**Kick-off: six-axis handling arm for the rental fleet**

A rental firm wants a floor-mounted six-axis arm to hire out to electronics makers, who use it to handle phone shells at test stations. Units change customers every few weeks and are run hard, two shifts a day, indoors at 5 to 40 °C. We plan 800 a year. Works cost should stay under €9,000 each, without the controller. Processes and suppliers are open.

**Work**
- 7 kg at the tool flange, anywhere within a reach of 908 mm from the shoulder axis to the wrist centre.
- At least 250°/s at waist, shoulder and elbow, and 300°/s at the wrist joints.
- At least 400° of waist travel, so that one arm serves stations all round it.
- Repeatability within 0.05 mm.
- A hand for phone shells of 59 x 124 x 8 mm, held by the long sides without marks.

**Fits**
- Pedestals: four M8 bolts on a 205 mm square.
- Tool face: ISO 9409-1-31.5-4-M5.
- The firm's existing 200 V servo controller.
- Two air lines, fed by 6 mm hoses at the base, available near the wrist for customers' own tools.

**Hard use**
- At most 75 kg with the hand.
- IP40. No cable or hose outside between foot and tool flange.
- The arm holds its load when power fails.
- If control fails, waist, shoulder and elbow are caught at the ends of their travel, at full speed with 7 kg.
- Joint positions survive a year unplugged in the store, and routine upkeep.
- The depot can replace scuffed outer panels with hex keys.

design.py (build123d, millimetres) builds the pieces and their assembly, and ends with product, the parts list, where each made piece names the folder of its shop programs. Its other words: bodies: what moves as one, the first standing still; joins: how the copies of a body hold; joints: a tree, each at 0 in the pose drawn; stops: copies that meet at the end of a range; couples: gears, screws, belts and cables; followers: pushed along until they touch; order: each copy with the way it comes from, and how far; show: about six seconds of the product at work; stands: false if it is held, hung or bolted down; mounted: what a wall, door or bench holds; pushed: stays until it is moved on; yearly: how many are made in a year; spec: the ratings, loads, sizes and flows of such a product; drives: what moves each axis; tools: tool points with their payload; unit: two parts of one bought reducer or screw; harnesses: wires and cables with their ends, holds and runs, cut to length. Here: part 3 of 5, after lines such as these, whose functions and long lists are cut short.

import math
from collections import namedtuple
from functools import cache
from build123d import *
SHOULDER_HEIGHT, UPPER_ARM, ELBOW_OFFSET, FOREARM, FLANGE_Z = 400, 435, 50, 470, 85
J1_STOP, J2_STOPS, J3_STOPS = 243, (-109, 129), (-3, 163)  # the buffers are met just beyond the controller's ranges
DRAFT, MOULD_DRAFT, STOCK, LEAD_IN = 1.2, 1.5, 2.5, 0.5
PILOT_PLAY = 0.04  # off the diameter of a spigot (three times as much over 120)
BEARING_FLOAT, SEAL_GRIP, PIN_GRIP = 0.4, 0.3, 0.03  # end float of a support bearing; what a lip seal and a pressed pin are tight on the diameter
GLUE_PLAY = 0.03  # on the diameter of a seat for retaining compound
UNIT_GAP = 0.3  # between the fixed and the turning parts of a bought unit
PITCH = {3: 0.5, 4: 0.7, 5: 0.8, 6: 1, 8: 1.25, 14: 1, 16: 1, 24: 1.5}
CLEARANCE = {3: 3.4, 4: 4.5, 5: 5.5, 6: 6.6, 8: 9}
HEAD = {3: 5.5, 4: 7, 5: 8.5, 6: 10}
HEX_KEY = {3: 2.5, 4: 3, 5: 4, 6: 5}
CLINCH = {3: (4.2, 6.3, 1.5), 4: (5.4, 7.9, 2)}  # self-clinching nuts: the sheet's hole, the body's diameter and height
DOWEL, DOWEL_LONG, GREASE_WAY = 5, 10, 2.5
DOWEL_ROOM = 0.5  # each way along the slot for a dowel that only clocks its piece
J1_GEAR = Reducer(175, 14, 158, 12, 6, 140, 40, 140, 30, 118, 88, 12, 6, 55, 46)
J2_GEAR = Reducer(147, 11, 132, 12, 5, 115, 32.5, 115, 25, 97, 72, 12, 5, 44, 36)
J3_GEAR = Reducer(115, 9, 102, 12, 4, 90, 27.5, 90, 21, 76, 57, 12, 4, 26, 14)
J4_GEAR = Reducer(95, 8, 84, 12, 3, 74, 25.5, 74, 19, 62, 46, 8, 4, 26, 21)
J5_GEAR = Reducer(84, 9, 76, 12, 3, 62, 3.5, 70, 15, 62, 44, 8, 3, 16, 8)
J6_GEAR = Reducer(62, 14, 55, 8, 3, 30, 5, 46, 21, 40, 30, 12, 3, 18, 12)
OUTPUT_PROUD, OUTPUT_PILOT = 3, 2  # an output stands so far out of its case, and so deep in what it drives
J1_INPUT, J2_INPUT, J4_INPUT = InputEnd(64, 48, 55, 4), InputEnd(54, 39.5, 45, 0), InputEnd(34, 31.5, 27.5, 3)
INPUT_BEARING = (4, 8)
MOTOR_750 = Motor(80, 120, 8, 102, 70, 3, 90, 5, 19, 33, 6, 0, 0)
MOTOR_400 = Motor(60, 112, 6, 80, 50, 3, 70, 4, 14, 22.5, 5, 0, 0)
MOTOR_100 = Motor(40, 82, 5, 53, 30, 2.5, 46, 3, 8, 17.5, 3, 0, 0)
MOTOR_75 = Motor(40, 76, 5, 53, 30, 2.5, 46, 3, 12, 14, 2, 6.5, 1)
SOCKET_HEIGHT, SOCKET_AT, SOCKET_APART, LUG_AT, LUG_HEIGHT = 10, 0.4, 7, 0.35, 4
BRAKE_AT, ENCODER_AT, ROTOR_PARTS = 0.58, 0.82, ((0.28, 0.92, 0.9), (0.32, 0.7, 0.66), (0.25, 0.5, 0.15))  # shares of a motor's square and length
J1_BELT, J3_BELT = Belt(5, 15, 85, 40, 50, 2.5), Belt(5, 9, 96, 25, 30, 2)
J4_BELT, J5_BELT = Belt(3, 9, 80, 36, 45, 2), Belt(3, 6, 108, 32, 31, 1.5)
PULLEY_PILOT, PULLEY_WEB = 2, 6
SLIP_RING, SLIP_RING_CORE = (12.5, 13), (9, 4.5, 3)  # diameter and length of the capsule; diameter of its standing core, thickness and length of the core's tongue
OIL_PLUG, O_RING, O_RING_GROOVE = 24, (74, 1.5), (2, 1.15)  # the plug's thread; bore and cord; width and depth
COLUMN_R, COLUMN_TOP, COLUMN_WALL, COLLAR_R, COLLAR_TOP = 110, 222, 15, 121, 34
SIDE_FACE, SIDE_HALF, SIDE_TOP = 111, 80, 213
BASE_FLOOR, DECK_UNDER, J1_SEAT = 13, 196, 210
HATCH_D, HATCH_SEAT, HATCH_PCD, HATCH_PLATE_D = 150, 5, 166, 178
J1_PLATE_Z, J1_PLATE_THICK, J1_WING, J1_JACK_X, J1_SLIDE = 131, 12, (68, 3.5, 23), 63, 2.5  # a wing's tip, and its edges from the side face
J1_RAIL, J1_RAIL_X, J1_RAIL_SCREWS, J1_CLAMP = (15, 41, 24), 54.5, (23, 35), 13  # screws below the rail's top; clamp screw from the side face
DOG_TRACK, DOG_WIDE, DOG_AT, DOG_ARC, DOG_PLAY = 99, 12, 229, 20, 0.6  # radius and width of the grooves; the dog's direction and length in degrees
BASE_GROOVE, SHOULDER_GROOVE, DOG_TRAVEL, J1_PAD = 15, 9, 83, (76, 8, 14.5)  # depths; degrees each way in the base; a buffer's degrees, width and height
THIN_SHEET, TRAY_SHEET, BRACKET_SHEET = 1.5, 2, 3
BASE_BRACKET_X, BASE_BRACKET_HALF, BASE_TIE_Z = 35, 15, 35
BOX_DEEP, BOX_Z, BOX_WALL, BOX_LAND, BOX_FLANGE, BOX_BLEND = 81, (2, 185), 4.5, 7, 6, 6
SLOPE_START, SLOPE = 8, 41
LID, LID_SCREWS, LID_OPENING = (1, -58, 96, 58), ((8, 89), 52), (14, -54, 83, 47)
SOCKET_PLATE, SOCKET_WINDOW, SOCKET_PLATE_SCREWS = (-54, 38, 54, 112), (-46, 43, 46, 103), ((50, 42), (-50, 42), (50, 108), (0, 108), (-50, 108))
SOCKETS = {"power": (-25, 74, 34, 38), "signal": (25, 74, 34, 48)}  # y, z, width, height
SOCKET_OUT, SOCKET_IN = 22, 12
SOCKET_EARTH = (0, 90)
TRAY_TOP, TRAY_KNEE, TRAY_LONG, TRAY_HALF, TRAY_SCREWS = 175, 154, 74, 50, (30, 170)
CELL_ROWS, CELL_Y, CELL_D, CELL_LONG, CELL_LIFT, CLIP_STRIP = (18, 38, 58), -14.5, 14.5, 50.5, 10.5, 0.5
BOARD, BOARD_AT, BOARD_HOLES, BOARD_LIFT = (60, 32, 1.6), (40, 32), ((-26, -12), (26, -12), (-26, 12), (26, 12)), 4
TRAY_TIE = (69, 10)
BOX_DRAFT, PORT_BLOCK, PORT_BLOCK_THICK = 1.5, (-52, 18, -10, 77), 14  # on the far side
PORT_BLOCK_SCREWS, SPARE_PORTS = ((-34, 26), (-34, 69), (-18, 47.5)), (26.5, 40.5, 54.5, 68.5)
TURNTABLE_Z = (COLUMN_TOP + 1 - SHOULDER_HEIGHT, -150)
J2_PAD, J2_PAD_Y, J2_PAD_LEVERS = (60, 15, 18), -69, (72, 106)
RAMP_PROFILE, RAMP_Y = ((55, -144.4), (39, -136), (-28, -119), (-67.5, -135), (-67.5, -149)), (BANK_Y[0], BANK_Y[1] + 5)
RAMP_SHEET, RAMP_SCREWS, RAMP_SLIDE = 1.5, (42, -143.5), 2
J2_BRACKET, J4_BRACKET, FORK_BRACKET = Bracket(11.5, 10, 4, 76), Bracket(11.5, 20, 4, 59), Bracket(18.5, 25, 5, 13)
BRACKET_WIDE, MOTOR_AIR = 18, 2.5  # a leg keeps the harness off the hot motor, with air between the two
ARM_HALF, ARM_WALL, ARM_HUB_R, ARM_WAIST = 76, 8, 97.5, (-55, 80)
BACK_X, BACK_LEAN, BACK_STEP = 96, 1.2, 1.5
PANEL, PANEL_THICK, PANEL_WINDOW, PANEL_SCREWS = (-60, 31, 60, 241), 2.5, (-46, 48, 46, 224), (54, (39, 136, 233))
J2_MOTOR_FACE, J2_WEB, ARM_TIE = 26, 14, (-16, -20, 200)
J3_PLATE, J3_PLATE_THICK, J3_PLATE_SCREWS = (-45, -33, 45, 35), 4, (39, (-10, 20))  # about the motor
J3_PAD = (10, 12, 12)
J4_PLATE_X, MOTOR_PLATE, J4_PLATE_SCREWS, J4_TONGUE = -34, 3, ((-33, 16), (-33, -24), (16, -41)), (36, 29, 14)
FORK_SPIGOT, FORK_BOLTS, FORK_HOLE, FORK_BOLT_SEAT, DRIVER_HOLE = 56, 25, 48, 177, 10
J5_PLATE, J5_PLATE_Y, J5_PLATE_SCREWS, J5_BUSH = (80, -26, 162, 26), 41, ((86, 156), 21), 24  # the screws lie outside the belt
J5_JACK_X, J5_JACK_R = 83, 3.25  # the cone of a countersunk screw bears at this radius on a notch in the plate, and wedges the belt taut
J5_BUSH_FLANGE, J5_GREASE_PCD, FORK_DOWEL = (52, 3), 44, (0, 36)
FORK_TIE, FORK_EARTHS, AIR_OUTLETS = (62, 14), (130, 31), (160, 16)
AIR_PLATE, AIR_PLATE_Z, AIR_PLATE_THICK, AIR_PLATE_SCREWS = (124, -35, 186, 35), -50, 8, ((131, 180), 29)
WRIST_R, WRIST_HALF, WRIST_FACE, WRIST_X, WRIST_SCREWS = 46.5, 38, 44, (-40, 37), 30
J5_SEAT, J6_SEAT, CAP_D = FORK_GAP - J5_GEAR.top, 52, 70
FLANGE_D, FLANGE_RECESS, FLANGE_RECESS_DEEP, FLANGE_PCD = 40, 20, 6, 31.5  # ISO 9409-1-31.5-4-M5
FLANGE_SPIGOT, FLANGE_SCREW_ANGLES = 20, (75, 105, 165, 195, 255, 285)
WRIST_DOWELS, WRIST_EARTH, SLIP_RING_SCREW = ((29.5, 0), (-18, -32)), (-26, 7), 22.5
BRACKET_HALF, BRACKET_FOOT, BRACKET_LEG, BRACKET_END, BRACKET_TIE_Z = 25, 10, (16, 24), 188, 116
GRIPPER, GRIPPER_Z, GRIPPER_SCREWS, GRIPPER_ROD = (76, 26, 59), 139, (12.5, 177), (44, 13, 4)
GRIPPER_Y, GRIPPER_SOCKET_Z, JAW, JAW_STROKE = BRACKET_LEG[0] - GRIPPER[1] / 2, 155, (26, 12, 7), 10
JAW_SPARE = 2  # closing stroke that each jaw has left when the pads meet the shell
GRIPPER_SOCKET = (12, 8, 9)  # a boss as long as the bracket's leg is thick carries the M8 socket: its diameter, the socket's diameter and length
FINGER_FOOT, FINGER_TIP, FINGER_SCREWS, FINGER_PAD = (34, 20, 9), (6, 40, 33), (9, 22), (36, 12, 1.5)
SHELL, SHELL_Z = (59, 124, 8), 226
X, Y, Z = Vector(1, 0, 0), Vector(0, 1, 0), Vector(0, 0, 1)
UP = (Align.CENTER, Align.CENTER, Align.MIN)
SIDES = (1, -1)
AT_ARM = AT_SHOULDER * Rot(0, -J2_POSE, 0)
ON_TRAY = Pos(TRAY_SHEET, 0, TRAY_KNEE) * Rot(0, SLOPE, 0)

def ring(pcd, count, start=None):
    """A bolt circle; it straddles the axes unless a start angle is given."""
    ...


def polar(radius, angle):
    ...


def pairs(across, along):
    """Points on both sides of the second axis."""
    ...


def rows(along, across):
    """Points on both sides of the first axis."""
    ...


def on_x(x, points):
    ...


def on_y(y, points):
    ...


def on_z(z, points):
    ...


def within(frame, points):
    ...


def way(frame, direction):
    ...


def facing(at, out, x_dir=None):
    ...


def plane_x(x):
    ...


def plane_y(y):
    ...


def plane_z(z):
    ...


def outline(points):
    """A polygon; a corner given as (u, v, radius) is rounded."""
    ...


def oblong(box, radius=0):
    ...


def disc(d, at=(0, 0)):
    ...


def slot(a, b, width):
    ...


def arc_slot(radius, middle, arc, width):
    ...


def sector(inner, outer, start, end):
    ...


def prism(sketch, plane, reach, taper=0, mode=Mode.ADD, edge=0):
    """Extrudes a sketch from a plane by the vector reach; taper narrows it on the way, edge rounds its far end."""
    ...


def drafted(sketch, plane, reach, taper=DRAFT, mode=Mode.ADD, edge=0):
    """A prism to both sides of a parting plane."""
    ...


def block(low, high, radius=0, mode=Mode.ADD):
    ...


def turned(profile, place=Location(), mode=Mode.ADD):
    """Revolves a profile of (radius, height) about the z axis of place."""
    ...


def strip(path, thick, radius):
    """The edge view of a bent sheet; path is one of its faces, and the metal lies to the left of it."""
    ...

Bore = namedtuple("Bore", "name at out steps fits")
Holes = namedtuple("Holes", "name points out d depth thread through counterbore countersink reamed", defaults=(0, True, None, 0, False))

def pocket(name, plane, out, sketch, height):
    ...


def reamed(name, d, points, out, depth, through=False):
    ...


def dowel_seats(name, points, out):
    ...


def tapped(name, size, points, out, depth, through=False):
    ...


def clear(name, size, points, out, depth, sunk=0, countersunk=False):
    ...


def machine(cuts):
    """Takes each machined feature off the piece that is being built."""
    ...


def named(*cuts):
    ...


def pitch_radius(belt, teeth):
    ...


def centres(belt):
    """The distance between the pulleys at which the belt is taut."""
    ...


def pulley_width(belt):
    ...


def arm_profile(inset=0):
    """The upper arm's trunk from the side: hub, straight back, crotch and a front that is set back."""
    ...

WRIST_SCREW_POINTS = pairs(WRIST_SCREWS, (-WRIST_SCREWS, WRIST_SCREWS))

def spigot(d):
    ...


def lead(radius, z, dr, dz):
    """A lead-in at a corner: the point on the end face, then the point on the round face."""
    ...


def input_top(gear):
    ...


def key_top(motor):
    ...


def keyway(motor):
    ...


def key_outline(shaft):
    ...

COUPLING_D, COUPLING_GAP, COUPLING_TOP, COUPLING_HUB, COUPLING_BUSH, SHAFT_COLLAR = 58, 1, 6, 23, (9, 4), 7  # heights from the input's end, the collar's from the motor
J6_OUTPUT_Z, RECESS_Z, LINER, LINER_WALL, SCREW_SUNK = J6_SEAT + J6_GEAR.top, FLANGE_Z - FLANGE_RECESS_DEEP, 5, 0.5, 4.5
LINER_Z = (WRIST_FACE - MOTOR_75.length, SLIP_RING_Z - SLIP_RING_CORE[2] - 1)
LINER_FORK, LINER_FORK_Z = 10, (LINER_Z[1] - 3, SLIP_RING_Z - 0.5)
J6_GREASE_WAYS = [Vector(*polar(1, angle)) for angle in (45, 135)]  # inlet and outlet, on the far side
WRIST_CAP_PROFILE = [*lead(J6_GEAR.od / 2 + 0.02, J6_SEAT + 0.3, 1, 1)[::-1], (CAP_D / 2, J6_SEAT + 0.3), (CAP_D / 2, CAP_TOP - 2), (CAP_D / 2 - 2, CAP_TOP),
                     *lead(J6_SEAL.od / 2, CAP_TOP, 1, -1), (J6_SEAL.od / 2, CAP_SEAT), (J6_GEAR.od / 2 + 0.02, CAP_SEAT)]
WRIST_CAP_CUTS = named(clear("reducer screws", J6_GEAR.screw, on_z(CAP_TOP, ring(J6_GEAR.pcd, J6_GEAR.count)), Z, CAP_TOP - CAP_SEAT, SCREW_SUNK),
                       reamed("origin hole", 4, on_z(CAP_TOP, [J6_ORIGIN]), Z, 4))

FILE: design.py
CAP_PLUG_CUTS = named(*[tapped(f"grease plug {k}", 5, [out * CAP_D / 2 + Z * (J6_SEAT + J6_GEAR.flange / 2)], out, (CAP_D - J6_GEAR.od) / 2, True)
                        for k, out in enumerate(J6_GREASE_WAYS, 1)])


def make_wrist_cap():
    with BuildPart() as cap:
        turned(WRIST_CAP_PROFILE)
        machine(WRIST_CAP_CUTS | CAP_PLUG_CUTS)
    return cap.part


TOOL_FLANGE_PROFILE = [(0, J6_OUTPUT_Z - OUTPUT_PILOT), *lead(spigot(FLANGE_SPIGOT), J6_OUTPUT_Z - OUTPUT_PILOT, -1, 1), (spigot(FLANGE_SPIGOT), J6_OUTPUT_Z),
                       *lead(FLANGE_D / 2, J6_OUTPUT_Z, -1, 1), *lead(FLANGE_D / 2, FLANGE_Z, -1, -1)[::-1], *lead(FLANGE_RECESS / 2, FLANGE_Z, 1, -1),
                       (FLANGE_RECESS / 2, RECESS_Z), (0, RECESS_Z)]
TOOL_FLANGE_CUTS = named(
    clear("output screws", J6_GEAR.out_screw, on_z(FLANGE_Z, [polar(J6_GEAR.out_pcd / 2, a) for a in FLANGE_SCREW_ANGLES]), Z, FLANGE_Z - J6_OUTPUT_Z, SCREW_SUNK),
    tapped("tool screws", 5, on_z(FLANGE_Z, ring(FLANGE_PCD, 4)), Z, FLANGE_Z - J6_OUTPUT_Z, True),
    reamed("dowel", DOWEL, on_z(FLANGE_Z, [(FLANGE_PCD / 2, 0)]), Z, 6),
    reamed("slip ring seat", SLIP_RING[0], [Z * RECESS_Z], Z, RECESS_Z - J6_OUTPUT_Z + OUTPUT_PILOT, True),
)
FLANGE_SIDE_CUTS = named(tapped("slip ring screw", 3, on_z(RECESS_Z - 2.5, [polar(FLANGE_D / 2, SLIP_RING_SCREW)]), Vector(*polar(1, SLIP_RING_SCREW)),
                                (FLANGE_D - SLIP_RING[0]) / 2, True))


def make_tool_flange():
    with BuildPart() as flange:
        turned(TOOL_FLANGE_PROFILE)
        machine(TOOL_FLANGE_CUTS | FLANGE_SIDE_CUTS)
    return flange.part


def make_j6_wire_liner():
    """Stands still in the J6 motor's spinning bore, held by a set screw in the encoder's cover, so that the hand wires in it neither twist nor rub."""
    with BuildPart() as liner:
        with BuildSketch(plane_z(LINER_Z[0])):
            Circle(LINER / 2)
            Circle(LINER / 2 - LINER_WALL, mode=Mode.SUBTRACT)
        extrude(amount=LINER_Z[1] - LINER_Z[0])
    return liner.part

LINER_FORK_CUTS = named(pocket("slot", plane_z(LINER_Z[1]), Z, slot(*pairs(LINER_FORK / 2 + 1, 0), SLIP_RING_CORE[1] + 2 * PILOT_PLAY), LINER_FORK_Z[1] - LINER_Z[1]),
                        reamed("liner seat", LINER + GLUE_PLAY, [Z * LINER_FORK_Z[1]], Z, LINER_FORK_Z[1] - LINER_FORK_Z[0], True))


def make_slip_ring_fork():
    """On the liner's end. The tongue of the slip ring's core lies loose in its slot, so the slip ring draws out through the tool flange and unplugs."""
    with BuildPart() as fork:
        prism(disc(LINER_FORK), plane_z(LINER_FORK_Z[0]), Z * (LINER_FORK_Z[1] - LINER_FORK_Z[0]))
        machine(LINER_FORK_CUTS)
    return fork.part


# ---- Milled pieces

def motor_threads(motor, z, thick, out=Z):
    return tapped("motor screws", motor.screw, on_z(z, ring(motor.pcd, 4)), out, thick, True)


J1_MOTOR_Y = round(centres(J1_BELT), 1)
WING_NEAR, WING_FAR, WING_SLOT = (SIDE_FACE - J1_MOTOR_Y + y for y in (*J1_WING[1:], J1_CLAMP))
J1_PLATE_OUTLINE = outline([p for s in SIDES for p in [(s * 42, -42, 8), (s * 42, WING_NEAR, 5.5), (s * J1_WING[0], WING_NEAR, 1), (s * J1_WING[0], WING_FAR, 1),
                                                       (s * 46, WING_FAR, 5.5), (s * 38, 42, 5.5)][::s]])
J1_MOTOR_PLATE_CUTS = named(
    Bore("motor pilot", Vector(), -Z, [(MOTOR_750.pilot, J1_PLATE_THICK + 0.5)], (MOTOR_750.pilot,)),
    motor_threads(MOTOR_750, 0, J1_PLATE_THICK, -Z),
    *[pocket(f"{name} slot", plane_z(J1_PLATE_THICK + 0.5), -Z, slot((s * J1_RAIL_X, WING_SLOT - J1_SLIDE), (s * J1_RAIL_X, WING_SLOT + J1_SLIDE), CLEARANCE[6]),
             J1_PLATE_THICK + 0.5) for s, name in ((1, "rear"), (-1, "front"))],
    tapped("jack screws", 5, on_y(WING_FAR, pairs(J1_JACK_X, J1_PLATE_THICK / 2)), Y, WING_FAR - WING_NEAR, True),
)
J1_RAIL_OUTLINE, J1_RAIL_SUNK = oblong((-J1_RAIL[0] / 2, -J1_RAIL[1], J1_RAIL[0] / 2, 0), 1), 9
J1_RAIL_CUTS = named(clear("screws", 5, on_z(J1_RAIL[2], [(0, -below) for below in J1_RAIL_SCREWS]), Z, J1_RAIL[2], J1_RAIL_SUNK),
                     tapped("clamp screw", 6, [Z * J1_CLAMP], Y, 13))


def make_j1_motor_rail():  # the motor's plate slides on two of these, and its jack screws tension the belt
    with BuildPart() as rail:
        extrude(J1_RAIL_OUTLINE, amount=J1_RAIL[2])
        machine(J1_RAIL_CUTS)
    return rail.part


def make_j1_motor_plate():
    with BuildPart() as plate:
        extrude(J1_PLATE_OUTLINE, amount=J1_PLATE_THICK)
        machine(J1_MOTOR_PLATE_CUTS)
    return plate.part


def j2_pad_places():
    """Where the arm's back and its front land at the two stops: x runs along the arm, and z away from it."""
    front = arm_profile().edges().filter_by(GeomType.LINE).sort_by(Axis.X)[0]
    low, high = sorted((front @ 0, front @ 1), key=lambda p: p.Y)
    out = Z.cross(high - low).normalized()
    faces = ((BACK_LEAN, BACK_X - BACK_STEP), (math.degrees(math.atan2(out.Y, out.X)), low.dot(out) + J2_PAD_Y * math.tan(math.radians(DRAFT))))
    return [Rot(0, -angle - stop, 0) * facing((away, J2_PAD_Y, side * lever), X, Z * side)
            for side, (angle, away), stop, lever in zip(SIDES, faces, J2_STOPS, J2_PAD_LEVERS)]


J2_PAD_PLACES = j2_pad_places()
DOG_OUTLINE = arc_slot(DOG_TRACK, 90, DOG_ARC, DOG_WIDE - DOG_PLAY)
DOG_HIGH = BASE_GROOVE + SHOULDER_GROOVE + SHOULDER_HEIGHT + TURNTABLE_Z[0] - COLUMN_TOP - DOG_PLAY


def make_j1_stop_dog():
    with BuildPart() as dog:
        extrude(DOG_OUTLINE, amount=DOG_HIGH, dir=Z)
    return dog.part


J6_PLATE_THICK, CORNER_SUNK = J6_SEAT - WRIST_FACE, 4.2
J6_PLATE_OUTLINE = oblong((WRIST_X[0], -WRIST_HALF, WRIST_X[1], WRIST_HALF), 7)
DOWEL_LINE = (Vector(WRIST_DOWELS[0]) - Vector(WRIST_DOWELS[1])).normalized()
J6_DOWEL_SLOT = Pos(*WRIST_DOWELS[0]) * slot(*[tuple(DOWEL_LINE * side * DOWEL_ROOM) for side in SIDES], DOWEL + PILOT_PLAY)  # points at the other dowel
J6_MOTOR_PLATE_CUTS = named(
    Bore("motor and reducer pilot", Z * J6_SEAT, Z, [(MOTOR_75.pilot, J6_PLATE_THICK + 0.5)], (MOTOR_75.pilot,)),
    motor_threads(MOTOR_75, J6_SEAT, J6_PLATE_THICK),
    tapped("reducer screws", J6_GEAR.screw, on_z(J6_SEAT, ring(J6_GEAR.pcd, J6_GEAR.count)), Z, J6_PLATE_THICK, True),
    clear("corner screws", 4, on_z(J6_SEAT, WRIST_SCREW_POINTS), Z, J6_PLATE_THICK, CORNER_SUNK),
    pocket("dowel slot", plane_z(WRIST_FACE - 0.5), Z, J6_DOWEL_SLOT, J6_PLATE_THICK + 0.5),
    reamed("dowel", DOWEL, on_z(J6_SEAT, WRIST_DOWELS[1:]), Z, J6_PLATE_THICK, True),
)


def make_j6_motor_plate():
    with BuildPart() as plate:
        extrude(plane_z(WRIST_FACE) * J6_PLATE_OUTLINE, amount=J6_PLATE_THICK)
        machine(J6_MOTOR_PLATE_CUTS)
    return plate.part


AIR_PLATE_OUTLINE = oblong(AIR_PLATE, 3)
AIR_PLATE_CUTS = named(
    clear("corner screws", 3, on_z(AIR_PLATE_THICK, rows(*AIR_PLATE_SCREWS)), Z, AIR_PLATE_THICK, CORNER_SUNK),
    tapped("air outlets", 5, on_z(AIR_PLATE_THICK, rows(*AIR_OUTLETS)), Z, AIR_PLATE_THICK, True),
)


def make_air_plate():
    with BuildPart() as plate:
        extrude(AIR_PLATE_OUTLINE, amount=AIR_PLATE_THICK)
        machine(AIR_PLATE_CUTS)
    return plate.part


PORT_BLOCK_OUTLINE = oblong(PORT_BLOCK, 2)
PORT_BLOCK_CUTS = named(
    clear("screws", 3, on_z(PORT_BLOCK_THICK, PORT_BLOCK_SCREWS), Z, PORT_BLOCK_THICK, 6),
    tapped("ports", 5, on_x(PORT_BLOCK[0], [(y, PORT_BLOCK_THICK / 2) for y in SPARE_PORTS]), -X, 5),
)


def make_port_block():  # its four ports serve optional hand hoses, which aren't fitted, and end blind
    with BuildPart() as ports:
        extrude(PORT_BLOCK_OUTLINE, amount=PORT_BLOCK_THICK)
        machine(PORT_BLOCK_CUTS)
    return ports.part


BRACKET_OUTLINE, BRACKET_SPIGOT, WIRE_GROOVE = oblong((-BRACKET_HALF, -BRACKET_HALF, BRACKET_HALF, BRACKET_LEG[1])), 3, 8
BRACKET_PILOT = FLANGE_RECESS - 0.1  # free enough in the flange's recess for the dowel to enter too
TOOL_BRACKET_CUTS = named(
    pocket("spigot", plane_z(FLANGE_Z), -Z, disc(100) - disc(BRACKET_PILOT), BRACKET_SPIGOT),
    pocket("wire groove", plane_z(FLANGE_Z + WIRE_GROOVE), -Z, slot((0, 0), (0, 30), 5) + disc(11), WIRE_GROOVE + BRACKET_SPIGOT),
    clear("tool screws", 5, on_z(FLANGE_Z, ring(FLANGE_PCD, 4)), -Z, BRACKET_FOOT),
    dowel_seats("dowel", on_z(FLANGE_Z, [(FLANGE_PCD / 2, 0)]), -Z),
    pocket("leg", plane_y(BRACKET_LEG[0]), -Y, oblong((-45, FLANGE_Z + BRACKET_FOOT, 45, BRACKET_END + 15)), BRACKET_LEG[0] + BRACKET_HALF),
    tapped("gripper screws", 4, on_y(BRACKET_LEG[0], pairs(*GRIPPER_SCREWS)), -Y, BRACKET_LEG[1] - BRACKET_LEG[0], True),
    Holes("tie holes", on_y(BRACKET_LEG[0], pairs(5, BRACKET_TIE_Z)), -Y, 4.5, BRACKET_LEG[1] - BRACKET_LEG[0]),
    Holes("plug window", on_y(BRACKET_LEG[0], [(0, GRIPPER_SOCKET_Z)]), -Y, 13, BRACKET_LEG[1] - BRACKET_LEG[0]),
)


def make_tool_bracket():
    with BuildPart() as bracket:
        extrude(plane_z(BRACKET_END) * BRACKET_OUTLINE, amount=FLANGE_Z - BRACKET_SPIGOT - BRACKET_END)
        machine(TOOL_BRACKET_CUTS)
        r, tip = BRACKET_PILOT / 2, FLANGE_Z - BRACKET_SPIGOT
        turned([(r - LEAD_IN, tip), (r + 1, tip), (r + 1, tip + 1 + LEAD_IN)], mode=Mode.SUBTRACT)
    return bracket.part


FINGER_X = SHELL[0] / 2 + FINGER_PAD[2] + FINGER_TIP[0]
FINGER_OUTLINE = outline([p for s in SIDES for p in [(s * FINGER_FOOT[1] / 2, 0), (s * FINGER_FOOT[1] / 2, FINGER_FOOT[2], 5.5), (s * FINGER_TIP[1] / 2, 19, 3),
                                                     (s * FINGER_TIP[1] / 2, FINGER_TIP[2], 1)][::s]])
FINGER_CUTS = named(
    pocket("gripping face", plane_x(FINGER_X - FINGER_TIP[0]), -X, oblong((-36, FINGER_FOOT[2], 36, 48)), FINGER_FOOT[0] - FINGER_TIP[0]),
    clear("jaw screws", 3, on_z(0, [(x, 0) for x in FINGER_SCREWS]), -Z, FINGER_FOOT[2]),
)


def make_finger():
    with BuildPart() as finger:
        extrude(plane_x(FINGER_X) * FINGER_OUTLINE, amount=-FINGER_FOOT[0])
        machine(FINGER_CUTS)
    return finger.part


# ---- Sheet pieces

def rubber_pad(size):
    with BuildPart() as pad:
        Box(*size, align=UP)
    return pad.part


def make_finger_pad():
    return rubber_pad(FINGER_PAD)


DOG_TIP = DOG_ARC / 2 + math.degrees(math.asin((DOG_WIDE - DOG_PLAY) / 2 / DOG_TRACK))
J1_PAD_MIDDLE = (DOG_ARC + J1_PAD[0]) / 2


def make_j1_buffer():
    """Lies against the groove's outer wall with room to swell; its heel is bonded in the groove's end"""
    outer = DOG_TRACK + DOG_WIDE / 2
    with BuildSketch() as plan:
        add(arc_slot(DOG_TRACK, -J1_PAD_MIDDLE, DOG_ARC + 2 * J1_PAD[0], DOG_WIDE))
        add(sector(outer - J1_PAD[1], outer + 1, DOG_TIP - J1_PAD_MIDDLE, J1_PAD[0]), mode=Mode.INTERSECT)
    with BuildPart() as buffer:
        drafted(plan.sketch, plane_z(J1_PAD[2] / 2), J1_PAD[2] / 2, 1)
    return buffer.part


def make_j2_buffer():
    return rubber_pad(J2_PAD)


def make_j3_buffer():
    return rubber_pad(J3_PAD)


def cut_holes(points, d):
    for at in points:
        add(disc(d, at), mode=Mode.SUBTRACT)


def cut_slots(points, size, along):
    """Slots that let a motor plate slide to tension its belt."""
    for u, v in points:
        add(slot((u - along[0], v - along[1]), (u + along[0], v + along[1]), CLEARANCE[size]), mode=Mode.SUBTRACT)


def clinch_holes(size, points, out, thick):
    return Holes("clinch nuts", points, out, CLINCH[size][0], thick)


BASE_BRACKET_PATH, BASE_BRACKET_SCREWS = ((-46, 0), (-12.5, 0), (-12.5, BASE_TIE_Z + 9)), rows(-34, 8)
BASE_BRACKET_AT, BASE_TIE = Pos(BASE_BRACKET_X, 0, HATCH_SEAT) * Rot(0, 0, 90), Vector(BASE_BRACKET_PATH[1][0], 0, BASE_TIE_Z)


def make_bottom_plate():
    with BuildPart() as plate:
        with BuildSketch():
            Circle(HATCH_PLATE_D / 2)
            cut_holes([*ring(HATCH_PCD, 4), *[(BASE_BRACKET_X - y, x) for x, y in BASE_BRACKET_SCREWS]], CLEARANCE[4])
        extrude(amount=TRAY_SHEET)
    return plate.part


def make_base_cable_bracket():
    with BuildPart() as bracket:
        extrude(Plane.XZ * strip(BASE_BRACKET_PATH, BRACKET_SHEET, BRACKET_SHEET), amount=BASE_BRACKET_HALF, both=True)
        machine(named(clinch_holes(4, on_z(0, BASE_BRACKET_SCREWS), -Z, BRACKET_SHEET)))
        machine(named(clinch_holes(4, [BASE_TIE], X, BRACKET_SHEET)))
    return bracket.part


def bracket_path(bracket):
    return (0, bracket.foot), (0, 0), (bracket.tie + 5, 0)


def bracket_holes(bracket):
    return clear("screws", bracket.screw, on_x(BRACKET_SHEET, pairs(bracket.half, bracket.foot)), X, BRACKET_SHEET)


def cable_bracket(bracket):
    """An angle whose foot seats on x = 0 and whose leg lies on z = 0."""
    with BuildPart() as angle:
        extrude(Plane.XZ * strip(bracket_path(bracket), BRACKET_SHEET, BRACKET_SHEET), amount=BRACKET_WIDE / 2, both=True)
        with Locations(*rows(bracket.tie, BRACKET_WIDE / 2)):  # notches keep the cable tie on
            Box(4, 8, 30, mode=Mode.SUBTRACT)
        prism(slot(*pairs(bracket.half, bracket.foot), 9.8), plane_x(0), X * BRACKET_SHEET)
        machine(named(bracket_holes(bracket)))
    return angle.part


def make_j2_cable_bracket():
    return cable_bracket(J2_BRACKET)


def make_j4_cable_bracket():
    return cable_bracket(J4_BRACKET)


def make_forearm_cable_bracket():  # its tie lies over the window of the air plate
    return cable_bracket(FORK_BRACKET)


def make_cable_ramp():
    with BuildPart() as ramp:
        prism(strip(RAMP_PROFILE, RAMP_SHEET, RAMP_SHEET), plane_y(RAMP_Y[0]), Y * (RAMP_Y[1] - RAMP_Y[0]))
        for y, z in pairs(*RAMP_SCREWS):  # slots let it slide up to the near bank
            prism(slot((y - RAMP_SLIDE, z), (y + RAMP_SLIDE, z), CLEARANCE[4]), plane_x(RAMP_PROFILE[-1][0]), X * RAMP_SHEET, mode=Mode.SUBTRACT)
    return ramp.part


J3_MOTOR_PLATE_CUTS = named(motor_threads(MOTOR_400, 0, J3_PLATE_THICK, -Z))


def make_j3_motor_plate():
    with BuildPart() as plate:
        with BuildSketch():
            add(oblong(J3_PLATE, 12.5))
            Circle(MOTOR_400.pilot / 2 + 0.2, mode=Mode.SUBTRACT)
            cut_slots(pairs(*J3_PLATE_SCREWS), 4, (0, 1.5))
        extrude(amount=J3_PLATE_THICK)
        machine(J3_MOTOR_PLATE_CUTS)
    return plate.part


J4_MOTOR_Z = ELBOW_OFFSET - centres(J4_BELT)
J4_PLATE_PATH = ((J4_TONGUE[1], J4_TONGUE[0] + MOTOR_PLATE), (J4_PLATE_X, J4_TONGUE[0] + MOTOR_PLATE), (J4_PLATE_X, 20))
TONGUE_TIE = Vector(J4_TONGUE[1] - 9, 0, J4_TONGUE[0] + MOTOR_PLATE)
J4_MOTOR_PLATE_CUTS = named(tapped("motor screws", MOTOR_100.screw, on_x(J4_PLATE_X, [(y, z + J4_MOTOR_Z) for y, z in ring(MOTOR_100.pcd, 4)]), -X, MOTOR_PLATE, True))


def make_j4_motor_plate():  # its tongue holds the harness on the J4 axis
    with BuildPart() as plate:
        extrude(Plane.XZ * strip(J4_PLATE_PATH, MOTOR_PLATE, MOTOR_PLATE), amount=J4_TONGUE[2], both=True)
        machine(named(clinch_holes(4, [TONGUE_TIE], Z, MOTOR_PLATE)))
        with BuildSketch(plane_x(J4_PLATE_X)):
            add(outline([(-39, 23, 3), (-39, -33, 3), (9, -33, 2), (9, -48, 6.4), (22, -48, 6.4), (22, 23, 3)]))
            cut_holes([(0, J4_MOTOR_Z)], MOTOR_100.pilot + 0.4)
            cut_slots(J4_PLATE_SCREWS, 4, (0, 1.2))
        extrude(amount=MOTOR_PLATE)
        machine(J4_MOTOR_PLATE_CUTS)
    return plate.part


J5_MOTOR_PLATE_CUTS = named(tapped("motor screws", MOTOR_100.screw, on_z(0, [(x + centres(J5_BELT), y) for x, y in ring(MOTOR_100.pcd, 4)]), -Z, MOTOR_PLATE, True))


def make_j5_motor_plate():
    with BuildPart() as plate:
        with BuildSketch():
            add(oblong(J5_PLATE, 6))
            cut_holes([(centres(J5_BELT), 0)], MOTOR_100.pilot + 0.4)
            cut_slots(rows(*J5_PLATE_SCREWS), 3, (1.2, 0))
            add(oblong((J5_PLATE[0] - 2, -5, J5_JACK_X + J5_JACK_R, 5), 1), mode=Mode.SUBTRACT)
        extrude(amount=MOTOR_PLATE)
        machine(J5_MOTOR_PLATE_CUTS)
    return plate.part


ARM_PANEL_CUTS = named(clear("screws", 3, on_z(PANEL_THICK, pairs(*PANEL_SCREWS)), Z, PANEL_THICK, countersunk=True))  # flush screws


def make_arm_panel():
    with BuildPart() as panel:
        extrude(oblong(PANEL, 2), amount=PANEL_THICK)
        machine(ARM_PANEL_CUTS)
    return panel.part


def make_battery_lid():
    with BuildPart() as lid:
        with BuildSketch():
            add(oblong(LID, 3))
            cut_holes(rows(*LID_SCREWS), CLEARANCE[4])
        extrude(amount=THIN_SHEET)
    return lid.part


def socket_screws(width, height):
    return pairs(width / 2 - 3, (-height / 2 - 3.5, height / 2 + 3.5))


SOCKET_PLATE_CUTS = named(tapped("socket screws", 3, on_z(BRACKET_SHEET, [(y + u, z + v) for y, z, *size in SOCKETS.values() for u, v in socket_screws(*size)]), Z, BRACKET_SHEET, True),
                          tapped("earth screw", 4, on_z(0, [SOCKET_EARTH]), -Z, BRACKET_SHEET, True))


def make_socket_plate():
    with BuildPart() as plate:
        with BuildSketch():
            add(oblong(SOCKET_PLATE, 2))
            cut_holes(SOCKET_PLATE_SCREWS, CLEARANCE[3])
            for y, z, width, height in SOCKETS.values():
                with Locations((y, z)):
                    RectangleRounded(width - 3, height - 3, 2, mode=Mode.SUBTRACT)
        extrude(amount=BRACKET_SHEET)
        machine(SOCKET_PLATE_CUTS)
    return plate.part


TRAY_PATH = ((TRAY_SHEET + polar(TRAY_LONG, -SLOPE)[0], TRAY_KNEE + polar(TRAY_LONG, -SLOPE)[1]), (TRAY_SHEET, TRAY_KNEE), (TRAY_SHEET, TRAY_TOP))


def make_battery_tray():
    seats = [*[(x, CELL_Y) for x in CELL_ROWS], *[(BOARD_AT[0] + x, BOARD_AT[1] + y) for x, y in BOARD_HOLES], TRAY_TIE]
    with BuildPart() as tray:
        extrude(Plane.XZ * strip(TRAY_PATH, TRAY_SHEET, TRAY_SHEET), amount=TRAY_HALF, both=True)
        machine(named(clear("screws", 4, on_x(TRAY_SHEET, pairs(*TRAY_SCREWS)), X, TRAY_SHEET),
                      clinch_holes(3, within(ON_TRAY, on_z(0, seats)), way(ON_TRAY, Z), TRAY_SHEET)))
    return tray.part


def make_battery_board():
    with BuildPart() as board:
        with BuildSketch():
            Rectangle(*BOARD[:2])
            cut_holes(BOARD_HOLES, 3.2)
        extrude(amount=BOARD[2])
    return board.part


# ---- Bought pieces

def plain_threads(size, points, out, depth):
    return Holes("threads", points, out, size, depth, size)


def listed(*holes):
    """The tapped holes of a piece, as the product lists them."""
    return [{"male": False, "d": h.thread, "pitch": PITCH[h.thread], "from": p, "to": p - h.out * h.depth} for h in holes if isinstance(h, Holes) and h.thread for p in h.points]


def stud(size, length, pitch=None):
    return [{"male": True, "d": size, "pitch": pitch or PITCH[size], "from": [0, 0, 0], "to": [0, 0, -length]}]


def hexagon(across, low, high, mode=Mode.ADD):
    prism(outline(ring(across / math.cos(math.pi / 6), 6)), plane_z(low), Z * (high - low), mode=mode)


def shaft_key(motor, low, high):
    block((motor.shaft / 2 - 1, -motor.key / 2, low), (key_top(motor), motor.key / 2, high))


def rotor_profile(motor, gap=0):
    """The code disc, the brake disc and the magnet drum on their shaft."""
    shaft, points = motor.shaft / 2 + gap, []
    for radius, rear, front in ROTOR_PARTS:
        r, low, high = radius * motor.square + gap, -rear * motor.length - gap, gap - front * motor.length
        points += [(shaft, low), (r, low), (r, high), (shaft, high)]
    return points[1:]


def motor_section(motor, notched=True):
    with BuildSketch() as section:
        Rectangle(motor.square, motor.square)
        Circle(motor.corner / 2, mode=Mode.INTERSECT)
        for a, b in zip(ring(motor.pcd, 4), ring(2 * motor.pcd, 4)) if notched else ():
            add(slot(a, b, HEAD[motor.screw] + 1.5), mode=Mode.SUBTRACT)
    return section.sketch


def rotor_room(motor):
    room, seat = rotor_profile(motor, UNIT_GAP), LINER / 2 + 0.02
    end = [(0, -motor.length), (seat, -motor.length), (seat, room[0][1])] if motor.bore else [(0, room[0][1])]
    turned([*end, *room, (room[-1][0], 5), (0, 5)], mode=Mode.SUBTRACT)


@cache
def make_motor(motor):
    """An AC servo motor's stator housing; its face is z = 0, its two sockets lie on +x and open toward the encoder."""
    half, mouth = motor.square / 2, -SOCKET_AT * motor.length
    with BuildPart() as case:
        prism(motor_section(motor, False), plane_z(0), -Z * motor.flange)
        prism(motor_section(motor), plane_z(0), -Z * BRAKE_AT * motor.length)
        prism(disc(motor.pilot - PILOT_PLAY), plane_z(0), Z * motor.spigot)
        block((half - 1, -13, mouth), (half + SOCKET_HEIGHT, 13, mouth + 14))
        for side, (wide, high) in zip(SIDES, ((10.2, 7.2), (10.4, 4.5))):
            with Locations((half + SOCKET_HEIGHT / 2, side * SOCKET_APART, mouth)):
                Box(high, wide, 13, mode=Mode.SUBTRACT)
        if motor.lug:  # a bridge for a heat-proof cable tie
            with Locations((0, motor.lug * half, -LUG_AT * motor.length)):
                Box(10, 2 * LUG_HEIGHT, 6)
                with Locations((0, motor.lug * 1.25)):
                    Box(6, 2.5, 6, mode=Mode.SUBTRACT)
        machine(named(clear("screws", motor.screw, on_z(0, ring(motor.pcd, 4)), Z, motor.flange)))
        rotor_room(motor)
    return case.part


@cache
def make_brake(motor):
    """The motor's spring-applied brake; it grips a disc on the rotor."""
    with BuildPart() as brake:
        prism(motor_section(motor), plane_z(-BRAKE_AT * motor.length), Z * (BRAKE_AT - ENCODER_AT) * motor.length)
        rotor_room(motor)
    return brake.part


LINER_SCREW = plain_threads(3, [Vector(-0.4 * MOTOR_75.square, 0, 3.2 - MOTOR_75.length)], -X, 0.4 * MOTOR_75.square - LINER / 2)


@cache
def make_encoder(motor):
    """The motor's absolute encoder; it reads a disc on the rotor's end."""
    with BuildPart() as encoder:
        prism(disc(0.8 * motor.square), plane_z(-ENCODER_AT * motor.length), Z * (ENCODER_AT - 1) * motor.length, edge=3)
        rotor_room(motor)
        if motor.bore:
            machine(named(LINER_SCREW))
    return encoder.part


SHAFT_END_THREAD = plain_threads(6, [Z * MOTOR_750.reach], Z, 14)


@cache
def make_motor_shaft(motor):
    r, inside = spigot(motor.shaft), motor.bore / 2
    collar = [(motor.shaft / 2, motor.spigot + 1), (r + 2, motor.spigot + 1), (r + 2, SHAFT_COLLAR), (r, SHAFT_COLLAR)] if motor is MOTOR_750 else [(motor.shaft / 2, 3), (r, 3)]
    with BuildPart() as shaft:
        turned([(inside, -ROTOR_PARTS[0][1] * motor.length), *rotor_profile(motor), *collar, *lead(r, motor.reach, -1, -1)[::-1], (inside, motor.reach)])
        shaft_key(motor, 0.35 * motor.reach, motor.reach - 1)
        if motor is MOTOR_750:
            machine(named(SHAFT_END_THREAD))
    return shaft.part


def side_port(gear, size, angle, z):
    return plain_threads(size, on_z(z, [polar(spigot(gear.pilot), angle)]), Vector(*polar(1, angle)), 7.5)


def back_port(gear, size, angle):
    return plain_threads(size, on_z(-gear.depth, [polar(gear.out_d / 2 - 1, angle)]), -Z, 7.5)


# A nipple and a plugged outlet in the case: J1's lie under the base cover, J3's and J4's under the elbow hood
GREASE_PORTS = {J1_GEAR: (side_port(J1_GEAR, 6, -15, -29), side_port(J1_GEAR, 5, 18, -29)),
                J3_GEAR: (side_port(J3_GEAR, 6, 150, -20), side_port(J3_GEAR, 5, 200, -20)),
                J4_GEAR: (back_port(J4_GEAR, 6, 0), back_port(J4_GEAR, 5, 70))}


def grease_ways(gear):
    if gear is J6_GEAR:
        return [Holes("way", [Z * gear.flange / 2 - out * gear.od / 2], -out, GREASE_WAY, (gear.od - gear.out_d) / 2) for out in J6_GREASE_WAYS]
    return [Holes("way", port.points, port.out, GREASE_WAY, gear.depth + 2 if port.out.Z else (gear.pilot - gear.shaft) / 2) for port in GREASE_PORTS.get(gear, ())]


def make_reducer_case(gear, closed=False):
    """A strain wave unit's case with the circular spline; the flange seats on z = 0 and the output looks up."""
    bore, top, cavity = gear.shaft / 2 + UNIT_GAP, gear.top - OUTPUT_PROUD, gear.out_d / 2 + UNIT_GAP
    floor = [(bore, 2 - gear.depth), (0, 2 - gear.depth), (0, -gear.depth)] if closed else [(bore, -gear.depth)]
    with BuildPart() as case:
        turned([*floor, *lead(spigot(gear.pilot), -gear.depth, -1, 1), (spigot(gear.pilot), 0), (gear.od / 2, 0), (gear.od / 2, gear.flange), (gear.body / 2, gear.flange),
                (gear.body / 2, top), (cavity, top), (cavity, 2), (bore, 2)])
        machine(named(clear("screws", gear.screw, on_z(0, ring(gear.pcd, gear.count)), -Z, gear.flange)))
        if gear in (J1_GEAR, J2_GEAR, J4_GEAR):
            prism(disc(2 * (bore + INPUT_BEARING[0])), plane_z(UNIT_GAP), -Z * (INPUT_BEARING[1] + 2 * UNIT_GAP), mode=Mode.SUBTRACT)
        machine(dict(enumerate([*GREASE_PORTS.get(gear, ()), *grease_ways(gear)])))
    return case.part


def output_threads(gear):
    return plain_threads(gear.out_screw, on_z(gear.top, ring(gear.out_pcd, gear.out_count)), Z, 2.25 * gear.out_screw)


def make_reducer_output(gear, register=0):
    bore, low = gear.shaft / 2 + UNIT_GAP, 2 + UNIT_GAP
    with BuildPart() as output:
        turned([(bore, low), (spigot(gear.out_d), low), *lead(spigot(gear.out_d), gear.top, -1, -1)[::-1], (bore, gear.top)])
        machine(named(output_threads(gear)))
        if register:
            prism(disc(register), plane_z(gear.top), -Z * (OUTPUT_PILOT + 0.5), mode=Mode.SUBTRACT)
        if gear is J5_GEAR:
            machine(named(Holes("grease ways", on_z(gear.top, ring(J5_GREASE_PCD, 2, 0)), Z, GREASE_WAY, gear.top)))
    return output.part


def input_holes(end):
    """Threads for a pulley, or seats for a coupling's pins."""
    points = on_z(-end.below, ring(end.pcd, 6))
    return plain_threads(end.screw, points, -Z, 1.5 * end.screw + 0.3) if end.screw else Holes("pins", points, -Z, DOWEL - PIN_GRIP, DOWEL_LONG / 2 - 0.5)


def make_hollow_input(gear, end):
    with BuildPart() as shaft:
        turned([(gear.bore / 2, -end.below), (spigot(end.d), -end.below), (spigot(end.d), -gear.depth - UNIT_GAP), (gear.shaft / 2, -gear.depth - UNIT_GAP),
                (gear.shaft / 2, gear.top - 1), (gear.bore / 2, gear.top - 1)])
        prism(disc(gear.shaft + 2 * INPUT_BEARING[0]) - disc(gear.bore), plane_z(0), -Z * INPUT_BEARING[1])
        machine(named(input_holes(end)))
    return shaft.part


def make_keyed_input(shaft):
    """A wave generator's hub, which is keyed and bonded to its shaft against the collar; it ends below the output's face."""
    gear = shaft.gear
    with BuildPart() as hub:
        turned([(gear.bore / 2, 2 + UNIT_GAP - gear.depth), (gear.shaft / 2, 2 + UNIT_GAP - gear.depth), (gear.shaft / 2, input_top(gear)), *lead(gear.bore / 2, input_top(gear), 1, -1)])
        keyway(shaft.motor)
    return hub.part


@cache
def make_key(shaft):
    with BuildPart() as key:
        extrude(key_outline(shaft), amount=shaft.motor.key)
    return key.part


def make_wave_generator():
    with BuildPart() as hub:
        prism(disc(J6_GEAR.shaft) - disc(J6_GEAR.bore), plane_z(-J6_GEAR.depth), Z * (MOTOR_75.reach - J6_PLATE_THICK + J6_GEAR.depth))
        keyway(MOTOR_75)
    return hub.part


BELT_BACK, BELT_LAND, BELT_TOOTH = 0.23, 0.115, 0.39  # in pitches: outside the pitch line, inside it, and the height of a tooth


def toothed(belt, teeth):
    """A pulley's rim about z = 0, with a groove toward +x. A motor's pulley has no outer flange, so that the slack belt slips onto it."""
    tip, p = pitch_radius(belt, teeth) - BELT_LAND * belt.pitch, belt.pitch
    root = tip - (BELT_TOOTH + 0.04) * p
    flanks = [(tip, -0.36 * p), (root, -0.2 * p), (root, 0.2 * p), (tip, 0.36 * p)]
    extrude(outline([polar(r, 360 * k / teeth + math.degrees(s / tip)) for k in range(teeth) for r, s in flanks]), amount=pulley_width(belt) / 2, both=True)
    for side in (-1,) if teeth == belt.driver else SIDES:
        prism(disc(round(2 * tip + p)), plane_z(side * (belt.width / 2 + 0.5)), Z * side * (belt.rim - 0.5))


def set_screw_hole(belt, teeth, motor):
    tip = pitch_radius(belt, teeth)
    return plain_threads(motor.screw, [-X * tip], -X, tip - motor.shaft / 2 + 0.1)


@cache
def make_keyed_pulley(belt, teeth, motor):
    with BuildPart() as pulley:
        toothed(belt, teeth)
        Hole(motor.shaft / 2)
        keyway(motor)
        machine(named(set_screw_hole(belt, teeth, motor)))
    return pulley.part

def make_bolted_pulley(belt, gear, end):
    half = pulley_width(belt) / 2
    with BuildPart() as pulley:
        toothed(belt, belt.driven)
        Hole(gear.bore / 2)
        prism(disc(end.d), plane_z(half), -Z * PULLEY_PILOT, mode=Mode.SUBTRACT)
        prism(disc(end.d), plane_z(half - PULLEY_PILOT - PULLEY_WEB), -Z * 20, mode=Mode.SUBTRACT)
        with Locations(*ring(end.pcd, 6)):
            Hole(CLEARANCE[end.screw] / 2)
    return pulley.part


def make_belt(belt):
    """A toothed belt: the motor's pulley at the origin, the reducer's on +x."""
    apart, p = centres(belt), belt.pitch
    r1, r2 = pitch_radius(belt, belt.driver), pitch_radius(belt, belt.driven)
    wrap = math.acos((r2 - r1) / apart)
    run, length = apart * math.sin(wrap), belt.teeth * p

    def point(s, h):
        """At s along the pitch line, from behind the motor's pulley, and h outside it."""
        s = (s + length / 2) % length - length / 2
        t = min(abs(s) / r1, wrap) + max(abs(s) - r1 * wrap - run, 0) / r2
        share = min(max((abs(s) - r1 * wrap) / run, 0), 1)
        r = r1 + share * (r2 - r1) + h
        return share * apart - r * math.cos(t), math.copysign(r, s) * math.sin(t)

    tooth = [(-0.3, -BELT_LAND), (-0.14, -BELT_LAND - BELT_TOOTH), (0.14, -BELT_LAND - BELT_TOOTH), (0.3, -BELT_LAND)]
    a, b, c, d, e, f = (point(s, BELT_BACK * p) for s in (-r1 * wrap, 0, r1 * wrap, r1 * wrap + run, length / 2, -r1 * wrap - run))
    with BuildPart() as loop:
        with BuildSketch():
            with BuildLine():
                ThreePointArc(a, b, c)
                Line(c, d)
                ThreePointArc(d, e, f)
                Line(f, a)
            make_face()
            add(outline([point((k + s) * p, h * p) for k in range(belt.teeth) for s, h in tooth]), mode=Mode.SUBTRACT)
        extrude(amount=belt.width / 2, both=True)
    return loop.part


def make_bearing_ring(bearing, inner):
    land, ball = bearing.bore + 0.3 * (bearing.od - bearing.bore), 0.14 * (bearing.od - bearing.bore)
    with BuildPart() as race:
        Cylinder((land if inner else bearing.od) / 2, bearing.width, align=UP)
        Hole((bearing.bore if inner else land + 0.1) / 2)
        with Locations((0, 0, bearing.width / 2)):
            Torus((bearing.bore + bearing.od) / 4, ball + 0.05 * inner, mode=Mode.SUBTRACT if inner else Mode.ADD)
        if not inner:  # the seals lie below the faces
            with Locations((0, 0, 0), (0, 0, bearing.width)):
                Cylinder((bearing.od + bearing.bore - land) / 2, 1, mode=Mode.SUBTRACT)
    return race.part


def make_circlip(clip):
    """A bore circlip, sprung into its groove."""
    outer = clip.groove / 2
    reach, across = outer - clip.lug + clip.hole, clip.gap / 2 + clip.hole  # a plier hole from the middle of the ring, and of the gap
    turn = math.asin(across / reach)
    with BuildPart() as circlip:
        with BuildSketch() as flat:
            Circle(outer + clip.back)
            with Locations((0, -0.2 * clip.back)):  # the ring thins toward its lugs
                Circle(outer - 0.8 * clip.back, mode=Mode.SUBTRACT)
            with Locations(Rot(0, 0, math.degrees(turn)) * Pos(-clip.gap / 4, -outer)):
                Rectangle(2 * clip.hole + clip.gap / 2, 2 * clip.lug)
            mirror(about=Plane.YZ)
            Circle(outer, mode=Mode.INTERSECT)
            Rectangle(clip.gap, 2 * outer, align=(Align.CENTER, Align.MAX), mode=Mode.SUBTRACT)
            fillet(flat.vertices(), 0.2 * clip.back)
            with Locations(*pairs(across, -reach * math.cos(turn))):
                Circle(clip.hole / 2, mode=Mode.SUBTRACT)
        extrude(amount=clip.thick)
    return circlip.part


def make_lip_seal(seal):
    r, o, w = (seal.bore - SEAL_GRIP) / 2, (seal.od + SEAL_GRIP) / 2, seal.width
    t = (o - r) / 4
    with BuildPart() as ring_:
        turned([(o, 0), (o, w), (r + t, w), (r, 0.4 * w), (r, 0.25 * w), (r + 1.6 * t, 0.2 * w), (r + 2 * t, 0.75 * w), (o - t, 0.75 * w), (o - t, 0)])
    return ring_.part


def make_o_ring():
    with BuildPart() as ring_:
        Torus(sum(O_RING) / 2, O_RING[1] / 2)
    return ring_.part


@cache
def make_screw(kind, size, length):
    r, tip = size / 2, 0.12 * size
    head = {"ISO4762": [(r, 0), (HEAD[size] / 2, 0), (HEAD[size] / 2, 0.9 * size), (0.45 * HEAD[size], size), (0, size)],
            "ISO7380": [(r, 0), (0.95 * size, 0), (0.95 * size, 0.08 * size), (0.75 * size, 0.35 * size), (0.5 * size, 0.55 * size), (0, 0.55 * size)],
            "ISO10642": [(r, -0.62 * size), (1.12 * size, 0), (0, 0)],
            "ISO4026": [(r, 0), (0, 0)]}[kind]
    with BuildPart() as screw:
        turned([(0, -length), (r - tip, -length), (r, tip - length), *head])
        hexagon(HEX_KEY[size] if kind == "ISO4762" else size / 2 + 0.5 * (kind != "ISO4026"), head[-1][1] - 0.45 * size, head[-1][1], Mode.SUBTRACT)
    return screw.part


END_WASHER = 3


def make_end_washer():
    with BuildPart() as washer:
        Cylinder(11, END_WASHER, align=UP)
        Hole(CLEARANCE[6] / 2)
    return washer.part


@cache
def make_washer(bore, outside, thick):
    with BuildPart() as washer:
        Cylinder(outside / 2, thick, align=UP)
        Hole(bore / 2)
    return washer.part


def make_oil_plug():  # DIN 908
    with BuildPart() as plug:
        turned([(0, -14), (OIL_PLUG / 2 - 1, -14), (OIL_PLUG / 2, -13), (OIL_PLUG / 2, 0), (14.5, 0), (14.5, 4), (0, 4)])
        hexagon(12, -3.5, 4, Mode.SUBTRACT)
    return plug.part


CORE_DEEP, CORE_SOCKET_Z = 9, -1.5


def make_slip_ring():
    """The turning capsule; the tool's lead plugs into a JST GH socket in its face."""
    with BuildPart() as capsule:
        Cylinder(spigot(SLIP_RING[0]), SLIP_RING[1], align=UP)
        Cylinder(SLIP_RING_CORE[0] / 2 + 0.05, CORE_DEEP, align=UP, mode=Mode.SUBTRACT)
        with Locations((0, 0, SLIP_RING[1])):
            Box(6.5, 4.5, 6.4, mode=Mode.SUBTRACT)
    return capsule.part


def make_slip_ring_core():
    """The standing core; a JST SH socket lies between the two ears of its tongue."""
    d, thick, long = SLIP_RING_CORE
    with BuildPart() as core:
        prism(disc(2 * spigot(d)), plane_z(0), Z * (CORE_DEEP - UNIT_GAP))
        prism(disc(2 * spigot(d)) & oblong((-d, -thick / 2, d, thick / 2)), plane_z(0), -Z * long)
        block((-2.7, -d, -long), (2.7, d, CORE_SOCKET_Z), mode=Mode.SUBTRACT)
        with Locations((0, 0, CORE_SOCKET_Z)):
            Box(5.4, 3.1, 5.4, mode=Mode.SUBTRACT)
    return core.part


@cache
def make_dowel():
    with BuildPart() as dowel:
        Cylinder(DOWEL / 2, DOWEL_LONG, align=UP)
        chamfer(dowel.edges().filter_by(GeomType.CIRCLE), 0.4)
    return dowel.part


@cache
def make_grease_nipple():
    with BuildPart() as nipple:
        turned([(0, -5), (3, -5), (3, 4), (2.4, 6), (3.25, 8), (2, 10.5), (0, 10.5)])
        hexagon(7, 0, 3)
        Hole(0.8)
    return nipple.part


@cache
def make_bung():
    r = DRIVER_HOLE / 2
    barbs = [point for z in (-6, -3.5) for point in ((r - 0.5, z), (r + 0.4, z + 1.5), (r - 0.5, z + 1.7))]
    with BuildPart() as plug:
        turned([(0, -6), *barbs, (r, -1), (r, 0.3), (r + 0.9, 0.3), (r + 0.4, 1.3), (0, 1.3)])
    return plug.part


TIE_MOUNT, TIE_FLOOR = (15, 10, 6), 2


def make_tie_mount():
    with BuildPart() as mount:
        Box(*TIE_MOUNT, align=UP)
        block((-4.2, -4.2, TIE_FLOOR), (4.2, 4.2, 10), mode=Mode.SUBTRACT)
        block((-2.5, -6, 3.2), (2.5, 6, 4.7), mode=Mode.SUBTRACT)
        block((-10, -3, 4.3), (10, 3, 10), mode=Mode.SUBTRACT)
        Hole(CLEARANCE[4] / 2)
    return mount.part


SOCKET_FLANGE = 3


def make_socket(width, height, columns, lines):
    """A rectangular multi-pin socket in a metal shell, with two latch studs."""
    with BuildPart() as socket:
        with BuildSketch():
            RectangleRounded(width + 4, height + 14, 3)
            cut_holes(socket_screws(width, height), CLEARANCE[3])
        extrude(amount=SOCKET_FLANGE)
        with BuildSketch():
            RectangleRounded(width, height, 3)
        extrude(amount=SOCKET_OUT - BRACKET_SHEET)
        with BuildSketch():
            RectangleRounded(width - 4, height - 4, 2)
        extrude(amount=-SOCKET_IN)
        with BuildSketch(plane_z(10)):
            RectangleRounded(width - 3, height - 3, 1.5)
            Rectangle(width - 9, height - 11, mode=Mode.SUBTRACT)
            with GridLocations((width - 10) / columns, (height - 12) / lines, columns, lines):
                Rectangle(2.2, 2.2)
        extrude(amount=SOCKET_OUT, mode=Mode.SUBTRACT)
        with Locations(facing((0, 0, 7), X)):
            Cylinder(2.5, width + 8)
    return socket.part


UNION_IN, UNION_OUT, FITTING_HIGH, HOSE = 18, 18, 17, 4


@cache
def make_bulkhead_union(thread, hose):
    r = thread / 2
    with BuildPart() as union:
        turned([(0, -UNION_IN), (r - 1.2, -UNION_IN), (r - 1.2, -BOX_LAND), (r, -BOX_LAND), (r, 0), (r + 0.5, 0), (r + 0.5, 9), (r - 1, 10), (r - 1, 14), (r - 2.5, 14),
                (r - 2.5, 15.5), (r, 15.5), (r, UNION_OUT), (hose / 2, UNION_OUT), (hose / 2, 6), (0, 6)])
        hexagon(thread + 3, 0, 5)
        Hole(HOSE / 2)
    return union.part


def make_push_in_fitting():
    with BuildPart() as fitting:
        turned([(0, -3.5), (2.5, -3.5), (2.5, 0), (5, 0), (5, 14), (4, 14), (4, 15.5), (5.5, 15.5), (5.5, FITTING_HIGH), (HOSE / 2, FITTING_HIGH), (HOSE / 2, 5), (0, 5)])
        hexagon(10.5, 0, 4.5)
        Hole(1.2)
    return fitting.part


@cache
def make_blanking_plug(hose):
    """Its stem stands in a push-in fitting like a hose."""
    r = hose / 2
    with BuildPart() as plug:
        turned([(0, -12), *lead(r, -12, -1, 1), (r, 0.5), (r + 1.2, 0.5), (r + 1.2, 3, 0.8), (0, 3)])
    return plug.part


def make_cell():
    with BuildPart() as cell:
        Cylinder(CELL_D / 2, CELL_LONG)
        fillet(cell.edges().filter_by(GeomType.CIRCLE), 0.8)
    return cell.part


def make_cell_clip():
    with BuildPart() as clip:
        with BuildSketch(Plane.XZ):
            add(disc(CELL_D - 0.3 + 2 * CLIP_STRIP, (0, CELL_LIFT)))
            add(oblong((-4 - CLIP_STRIP, 0, 4 + CLIP_STRIP, 8), 1))
            add(disc(CELL_D - 0.3, (0, CELL_LIFT)), mode=Mode.SUBTRACT)  # the cell springs the jaws apart
            add(oblong((-4, CLIP_STRIP, 4, 8), 0.5), mode=Mode.SUBTRACT)
            add(oblong((-10, CELL_LIFT + 3, 10, 30)), mode=Mode.SUBTRACT)
        extrude(amount=9, both=True)
        Hole(CLEARANCE[3] / 2)
    return clip.part


def make_standoff():
    with BuildPart() as standoff:
        Cylinder(CLINCH[3][0] / 2, TRAY_SHEET + BOARD_LIFT, align=UP)
        Hole(1.5)
    return standoff.part


@cache
def make_clinch_nut(size):
    shank, body, high = CLINCH[size]
    with BuildPart() as nut:
        turned([(size / 2, -0.9), (shank / 2, -0.9), (shank / 2, 0), (body / 2, 0), (body / 2, high), (size / 2, high)])
    return nut.part


def make_gripper_body():
    """A flat electric gripper; its back is z = 0, and a rail for its position switches stands out from one end."""
    wide, thick, long = GRIPPER
    with BuildPart() as body:
        Box(*GRIPPER, align=UP)
        chamfer(body.edges().filter_by(Axis.Z), 1)
        block((-wide / 2 - GRIPPER_ROD[0], 1 - thick / 2, 0), (0, 1 - thick / 2 + GRIPPER_ROD[1], GRIPPER_ROD[2]))
        block((-100, 6 - thick / 2, -1), (-wide / 2, 9 - thick / 2, 1.5), mode=Mode.SUBTRACT)
        for z in (26, 48):
            block((-wide, -thick, z - 0.6), (wide, 1.2 - thick / 2, z + 0.6), mode=Mode.SUBTRACT)
        block((-wide / 2 + 1, -4.1, long - 6.1), (wide / 2 - 1, 4.1, long - 2.9), mode=Mode.SUBTRACT)
        block((-wide / 2 + 1, -2.6, long - 3), (wide / 2 - 1, 2.6, long), mode=Mode.SUBTRACT)
        with Locations(*[(x, y) for x in (-14, 0, 14) for y in (-9, 9)]):
            Cylinder(2, 10, mode=Mode.SUBTRACT)
        boss, socket, leg = GRIPPER_SOCKET[0] / 2, GRIPPER_SOCKET[1] / 2, BRACKET_LEG[1] - BRACKET_LEG[0]
        turned([(0, 0), (boss, 0), (boss, leg), (socket, leg), (socket, leg + GRIPPER_SOCKET[2]), (0, leg + GRIPPER_SOCKET[2])], facing((0, thick / 2, GRIPPER_SOCKET_Z - GRIPPER_Z), Y))
        machine(named(clear("screws", 4, on_y(-thick / 2, pairs(GRIPPER_SCREWS[0], GRIPPER_SCREWS[1] - GRIPPER_Z)), -Y, thick, 4)))
    return body.part


JAW_THREADS = plain_threads(3, on_z(JAW[2], [(x, 0) for x in FINGER_SCREWS]), Z, 6)


def make_gripper_jaw():
    inner, outer = JAW_SPARE + 0.5, JAW_SPARE + JAW[0]
    with BuildPart() as jaw:
        block((inner, -JAW[1] / 2, 0.1), (outer, JAW[1] / 2, JAW[2]))
        block((inner, -2.5, -3), (outer, 2.5, 1))
        block((JAW_SPARE - JAW[0], 0.4, -6), (outer, 4, -3))  # its rack runs beside the other jaw's
        machine(named(JAW_THREADS))
    return jaw.part


def make_phone_shell():
    """The workpiece; its open side faces the gripper."""
    with BuildPart() as shell:
        with BuildSketch():
            RectangleRounded(*SHELL[:2], 8)
        extrude(amount=SHELL[2])
        with BuildSketch():
            RectangleRounded(SHELL[0] - 3, SHELL[1] - 3, 6.5)
        extrude(amount=SHELL[2] - 1, mode=Mode.SUBTRACT)
        with BuildSketch(plane_y(2 - SHELL[1] / 2)):
            with Locations(*[(x, SHELL[2] / 2) for x in (-14, 0, 14)]):
                SlotOverall(9, 2.6)
        extrude(amount=3, mode=Mode.SUBTRACT)
    return shell.part


# ---- Where the units sit

def outward(frame, side, y):
    """On a cheek, looking away from the middle of the arm, with the piece's y along the frame's z."""
    return frame * facing(Y * side * y, Y * side, -X * side)


def meshed(belt):
    """Turns the reducer's pulley until its grooves meet the belt's teeth."""
    return Rot(0, 0, belt.teeth % 2 * 180 / belt.driven)


J1_UNIT = facing(Z * J1_SEAT, Z, Y)
J1_PLATE_AT = Pos(0, J1_MOTOR_Y, J1_PLATE_Z)
J1_RAIL_PLACES = [outward(Pos(side * J1_RAIL_X, 0, J1_PLATE_Z), 1, SIDE_FACE) for side in SIDES]
J1_MOTOR = J1_PLATE_AT * Rot(0, 0, -90)
J1_PULLEY = J1_UNIT * meshed(J1_BELT) * Pos(0, 0, PULLEY_PILOT - J1_INPUT.below - pulley_width(J1_BELT) / 2)
J2_UNIT, J2_MOTOR = outward(AT_ARM, 1, ARM_HALF), outward(AT_ARM, 1, J2_MOTOR_FACE)
J2_COUPLING = J2_UNIT * Pos(0, 0, -J2_INPUT.below) * Rot(180, 0, 0)
J2_WASHER = J2_UNIT * Pos(0, 0, COUPLING_HUB - J2_INPUT.below)
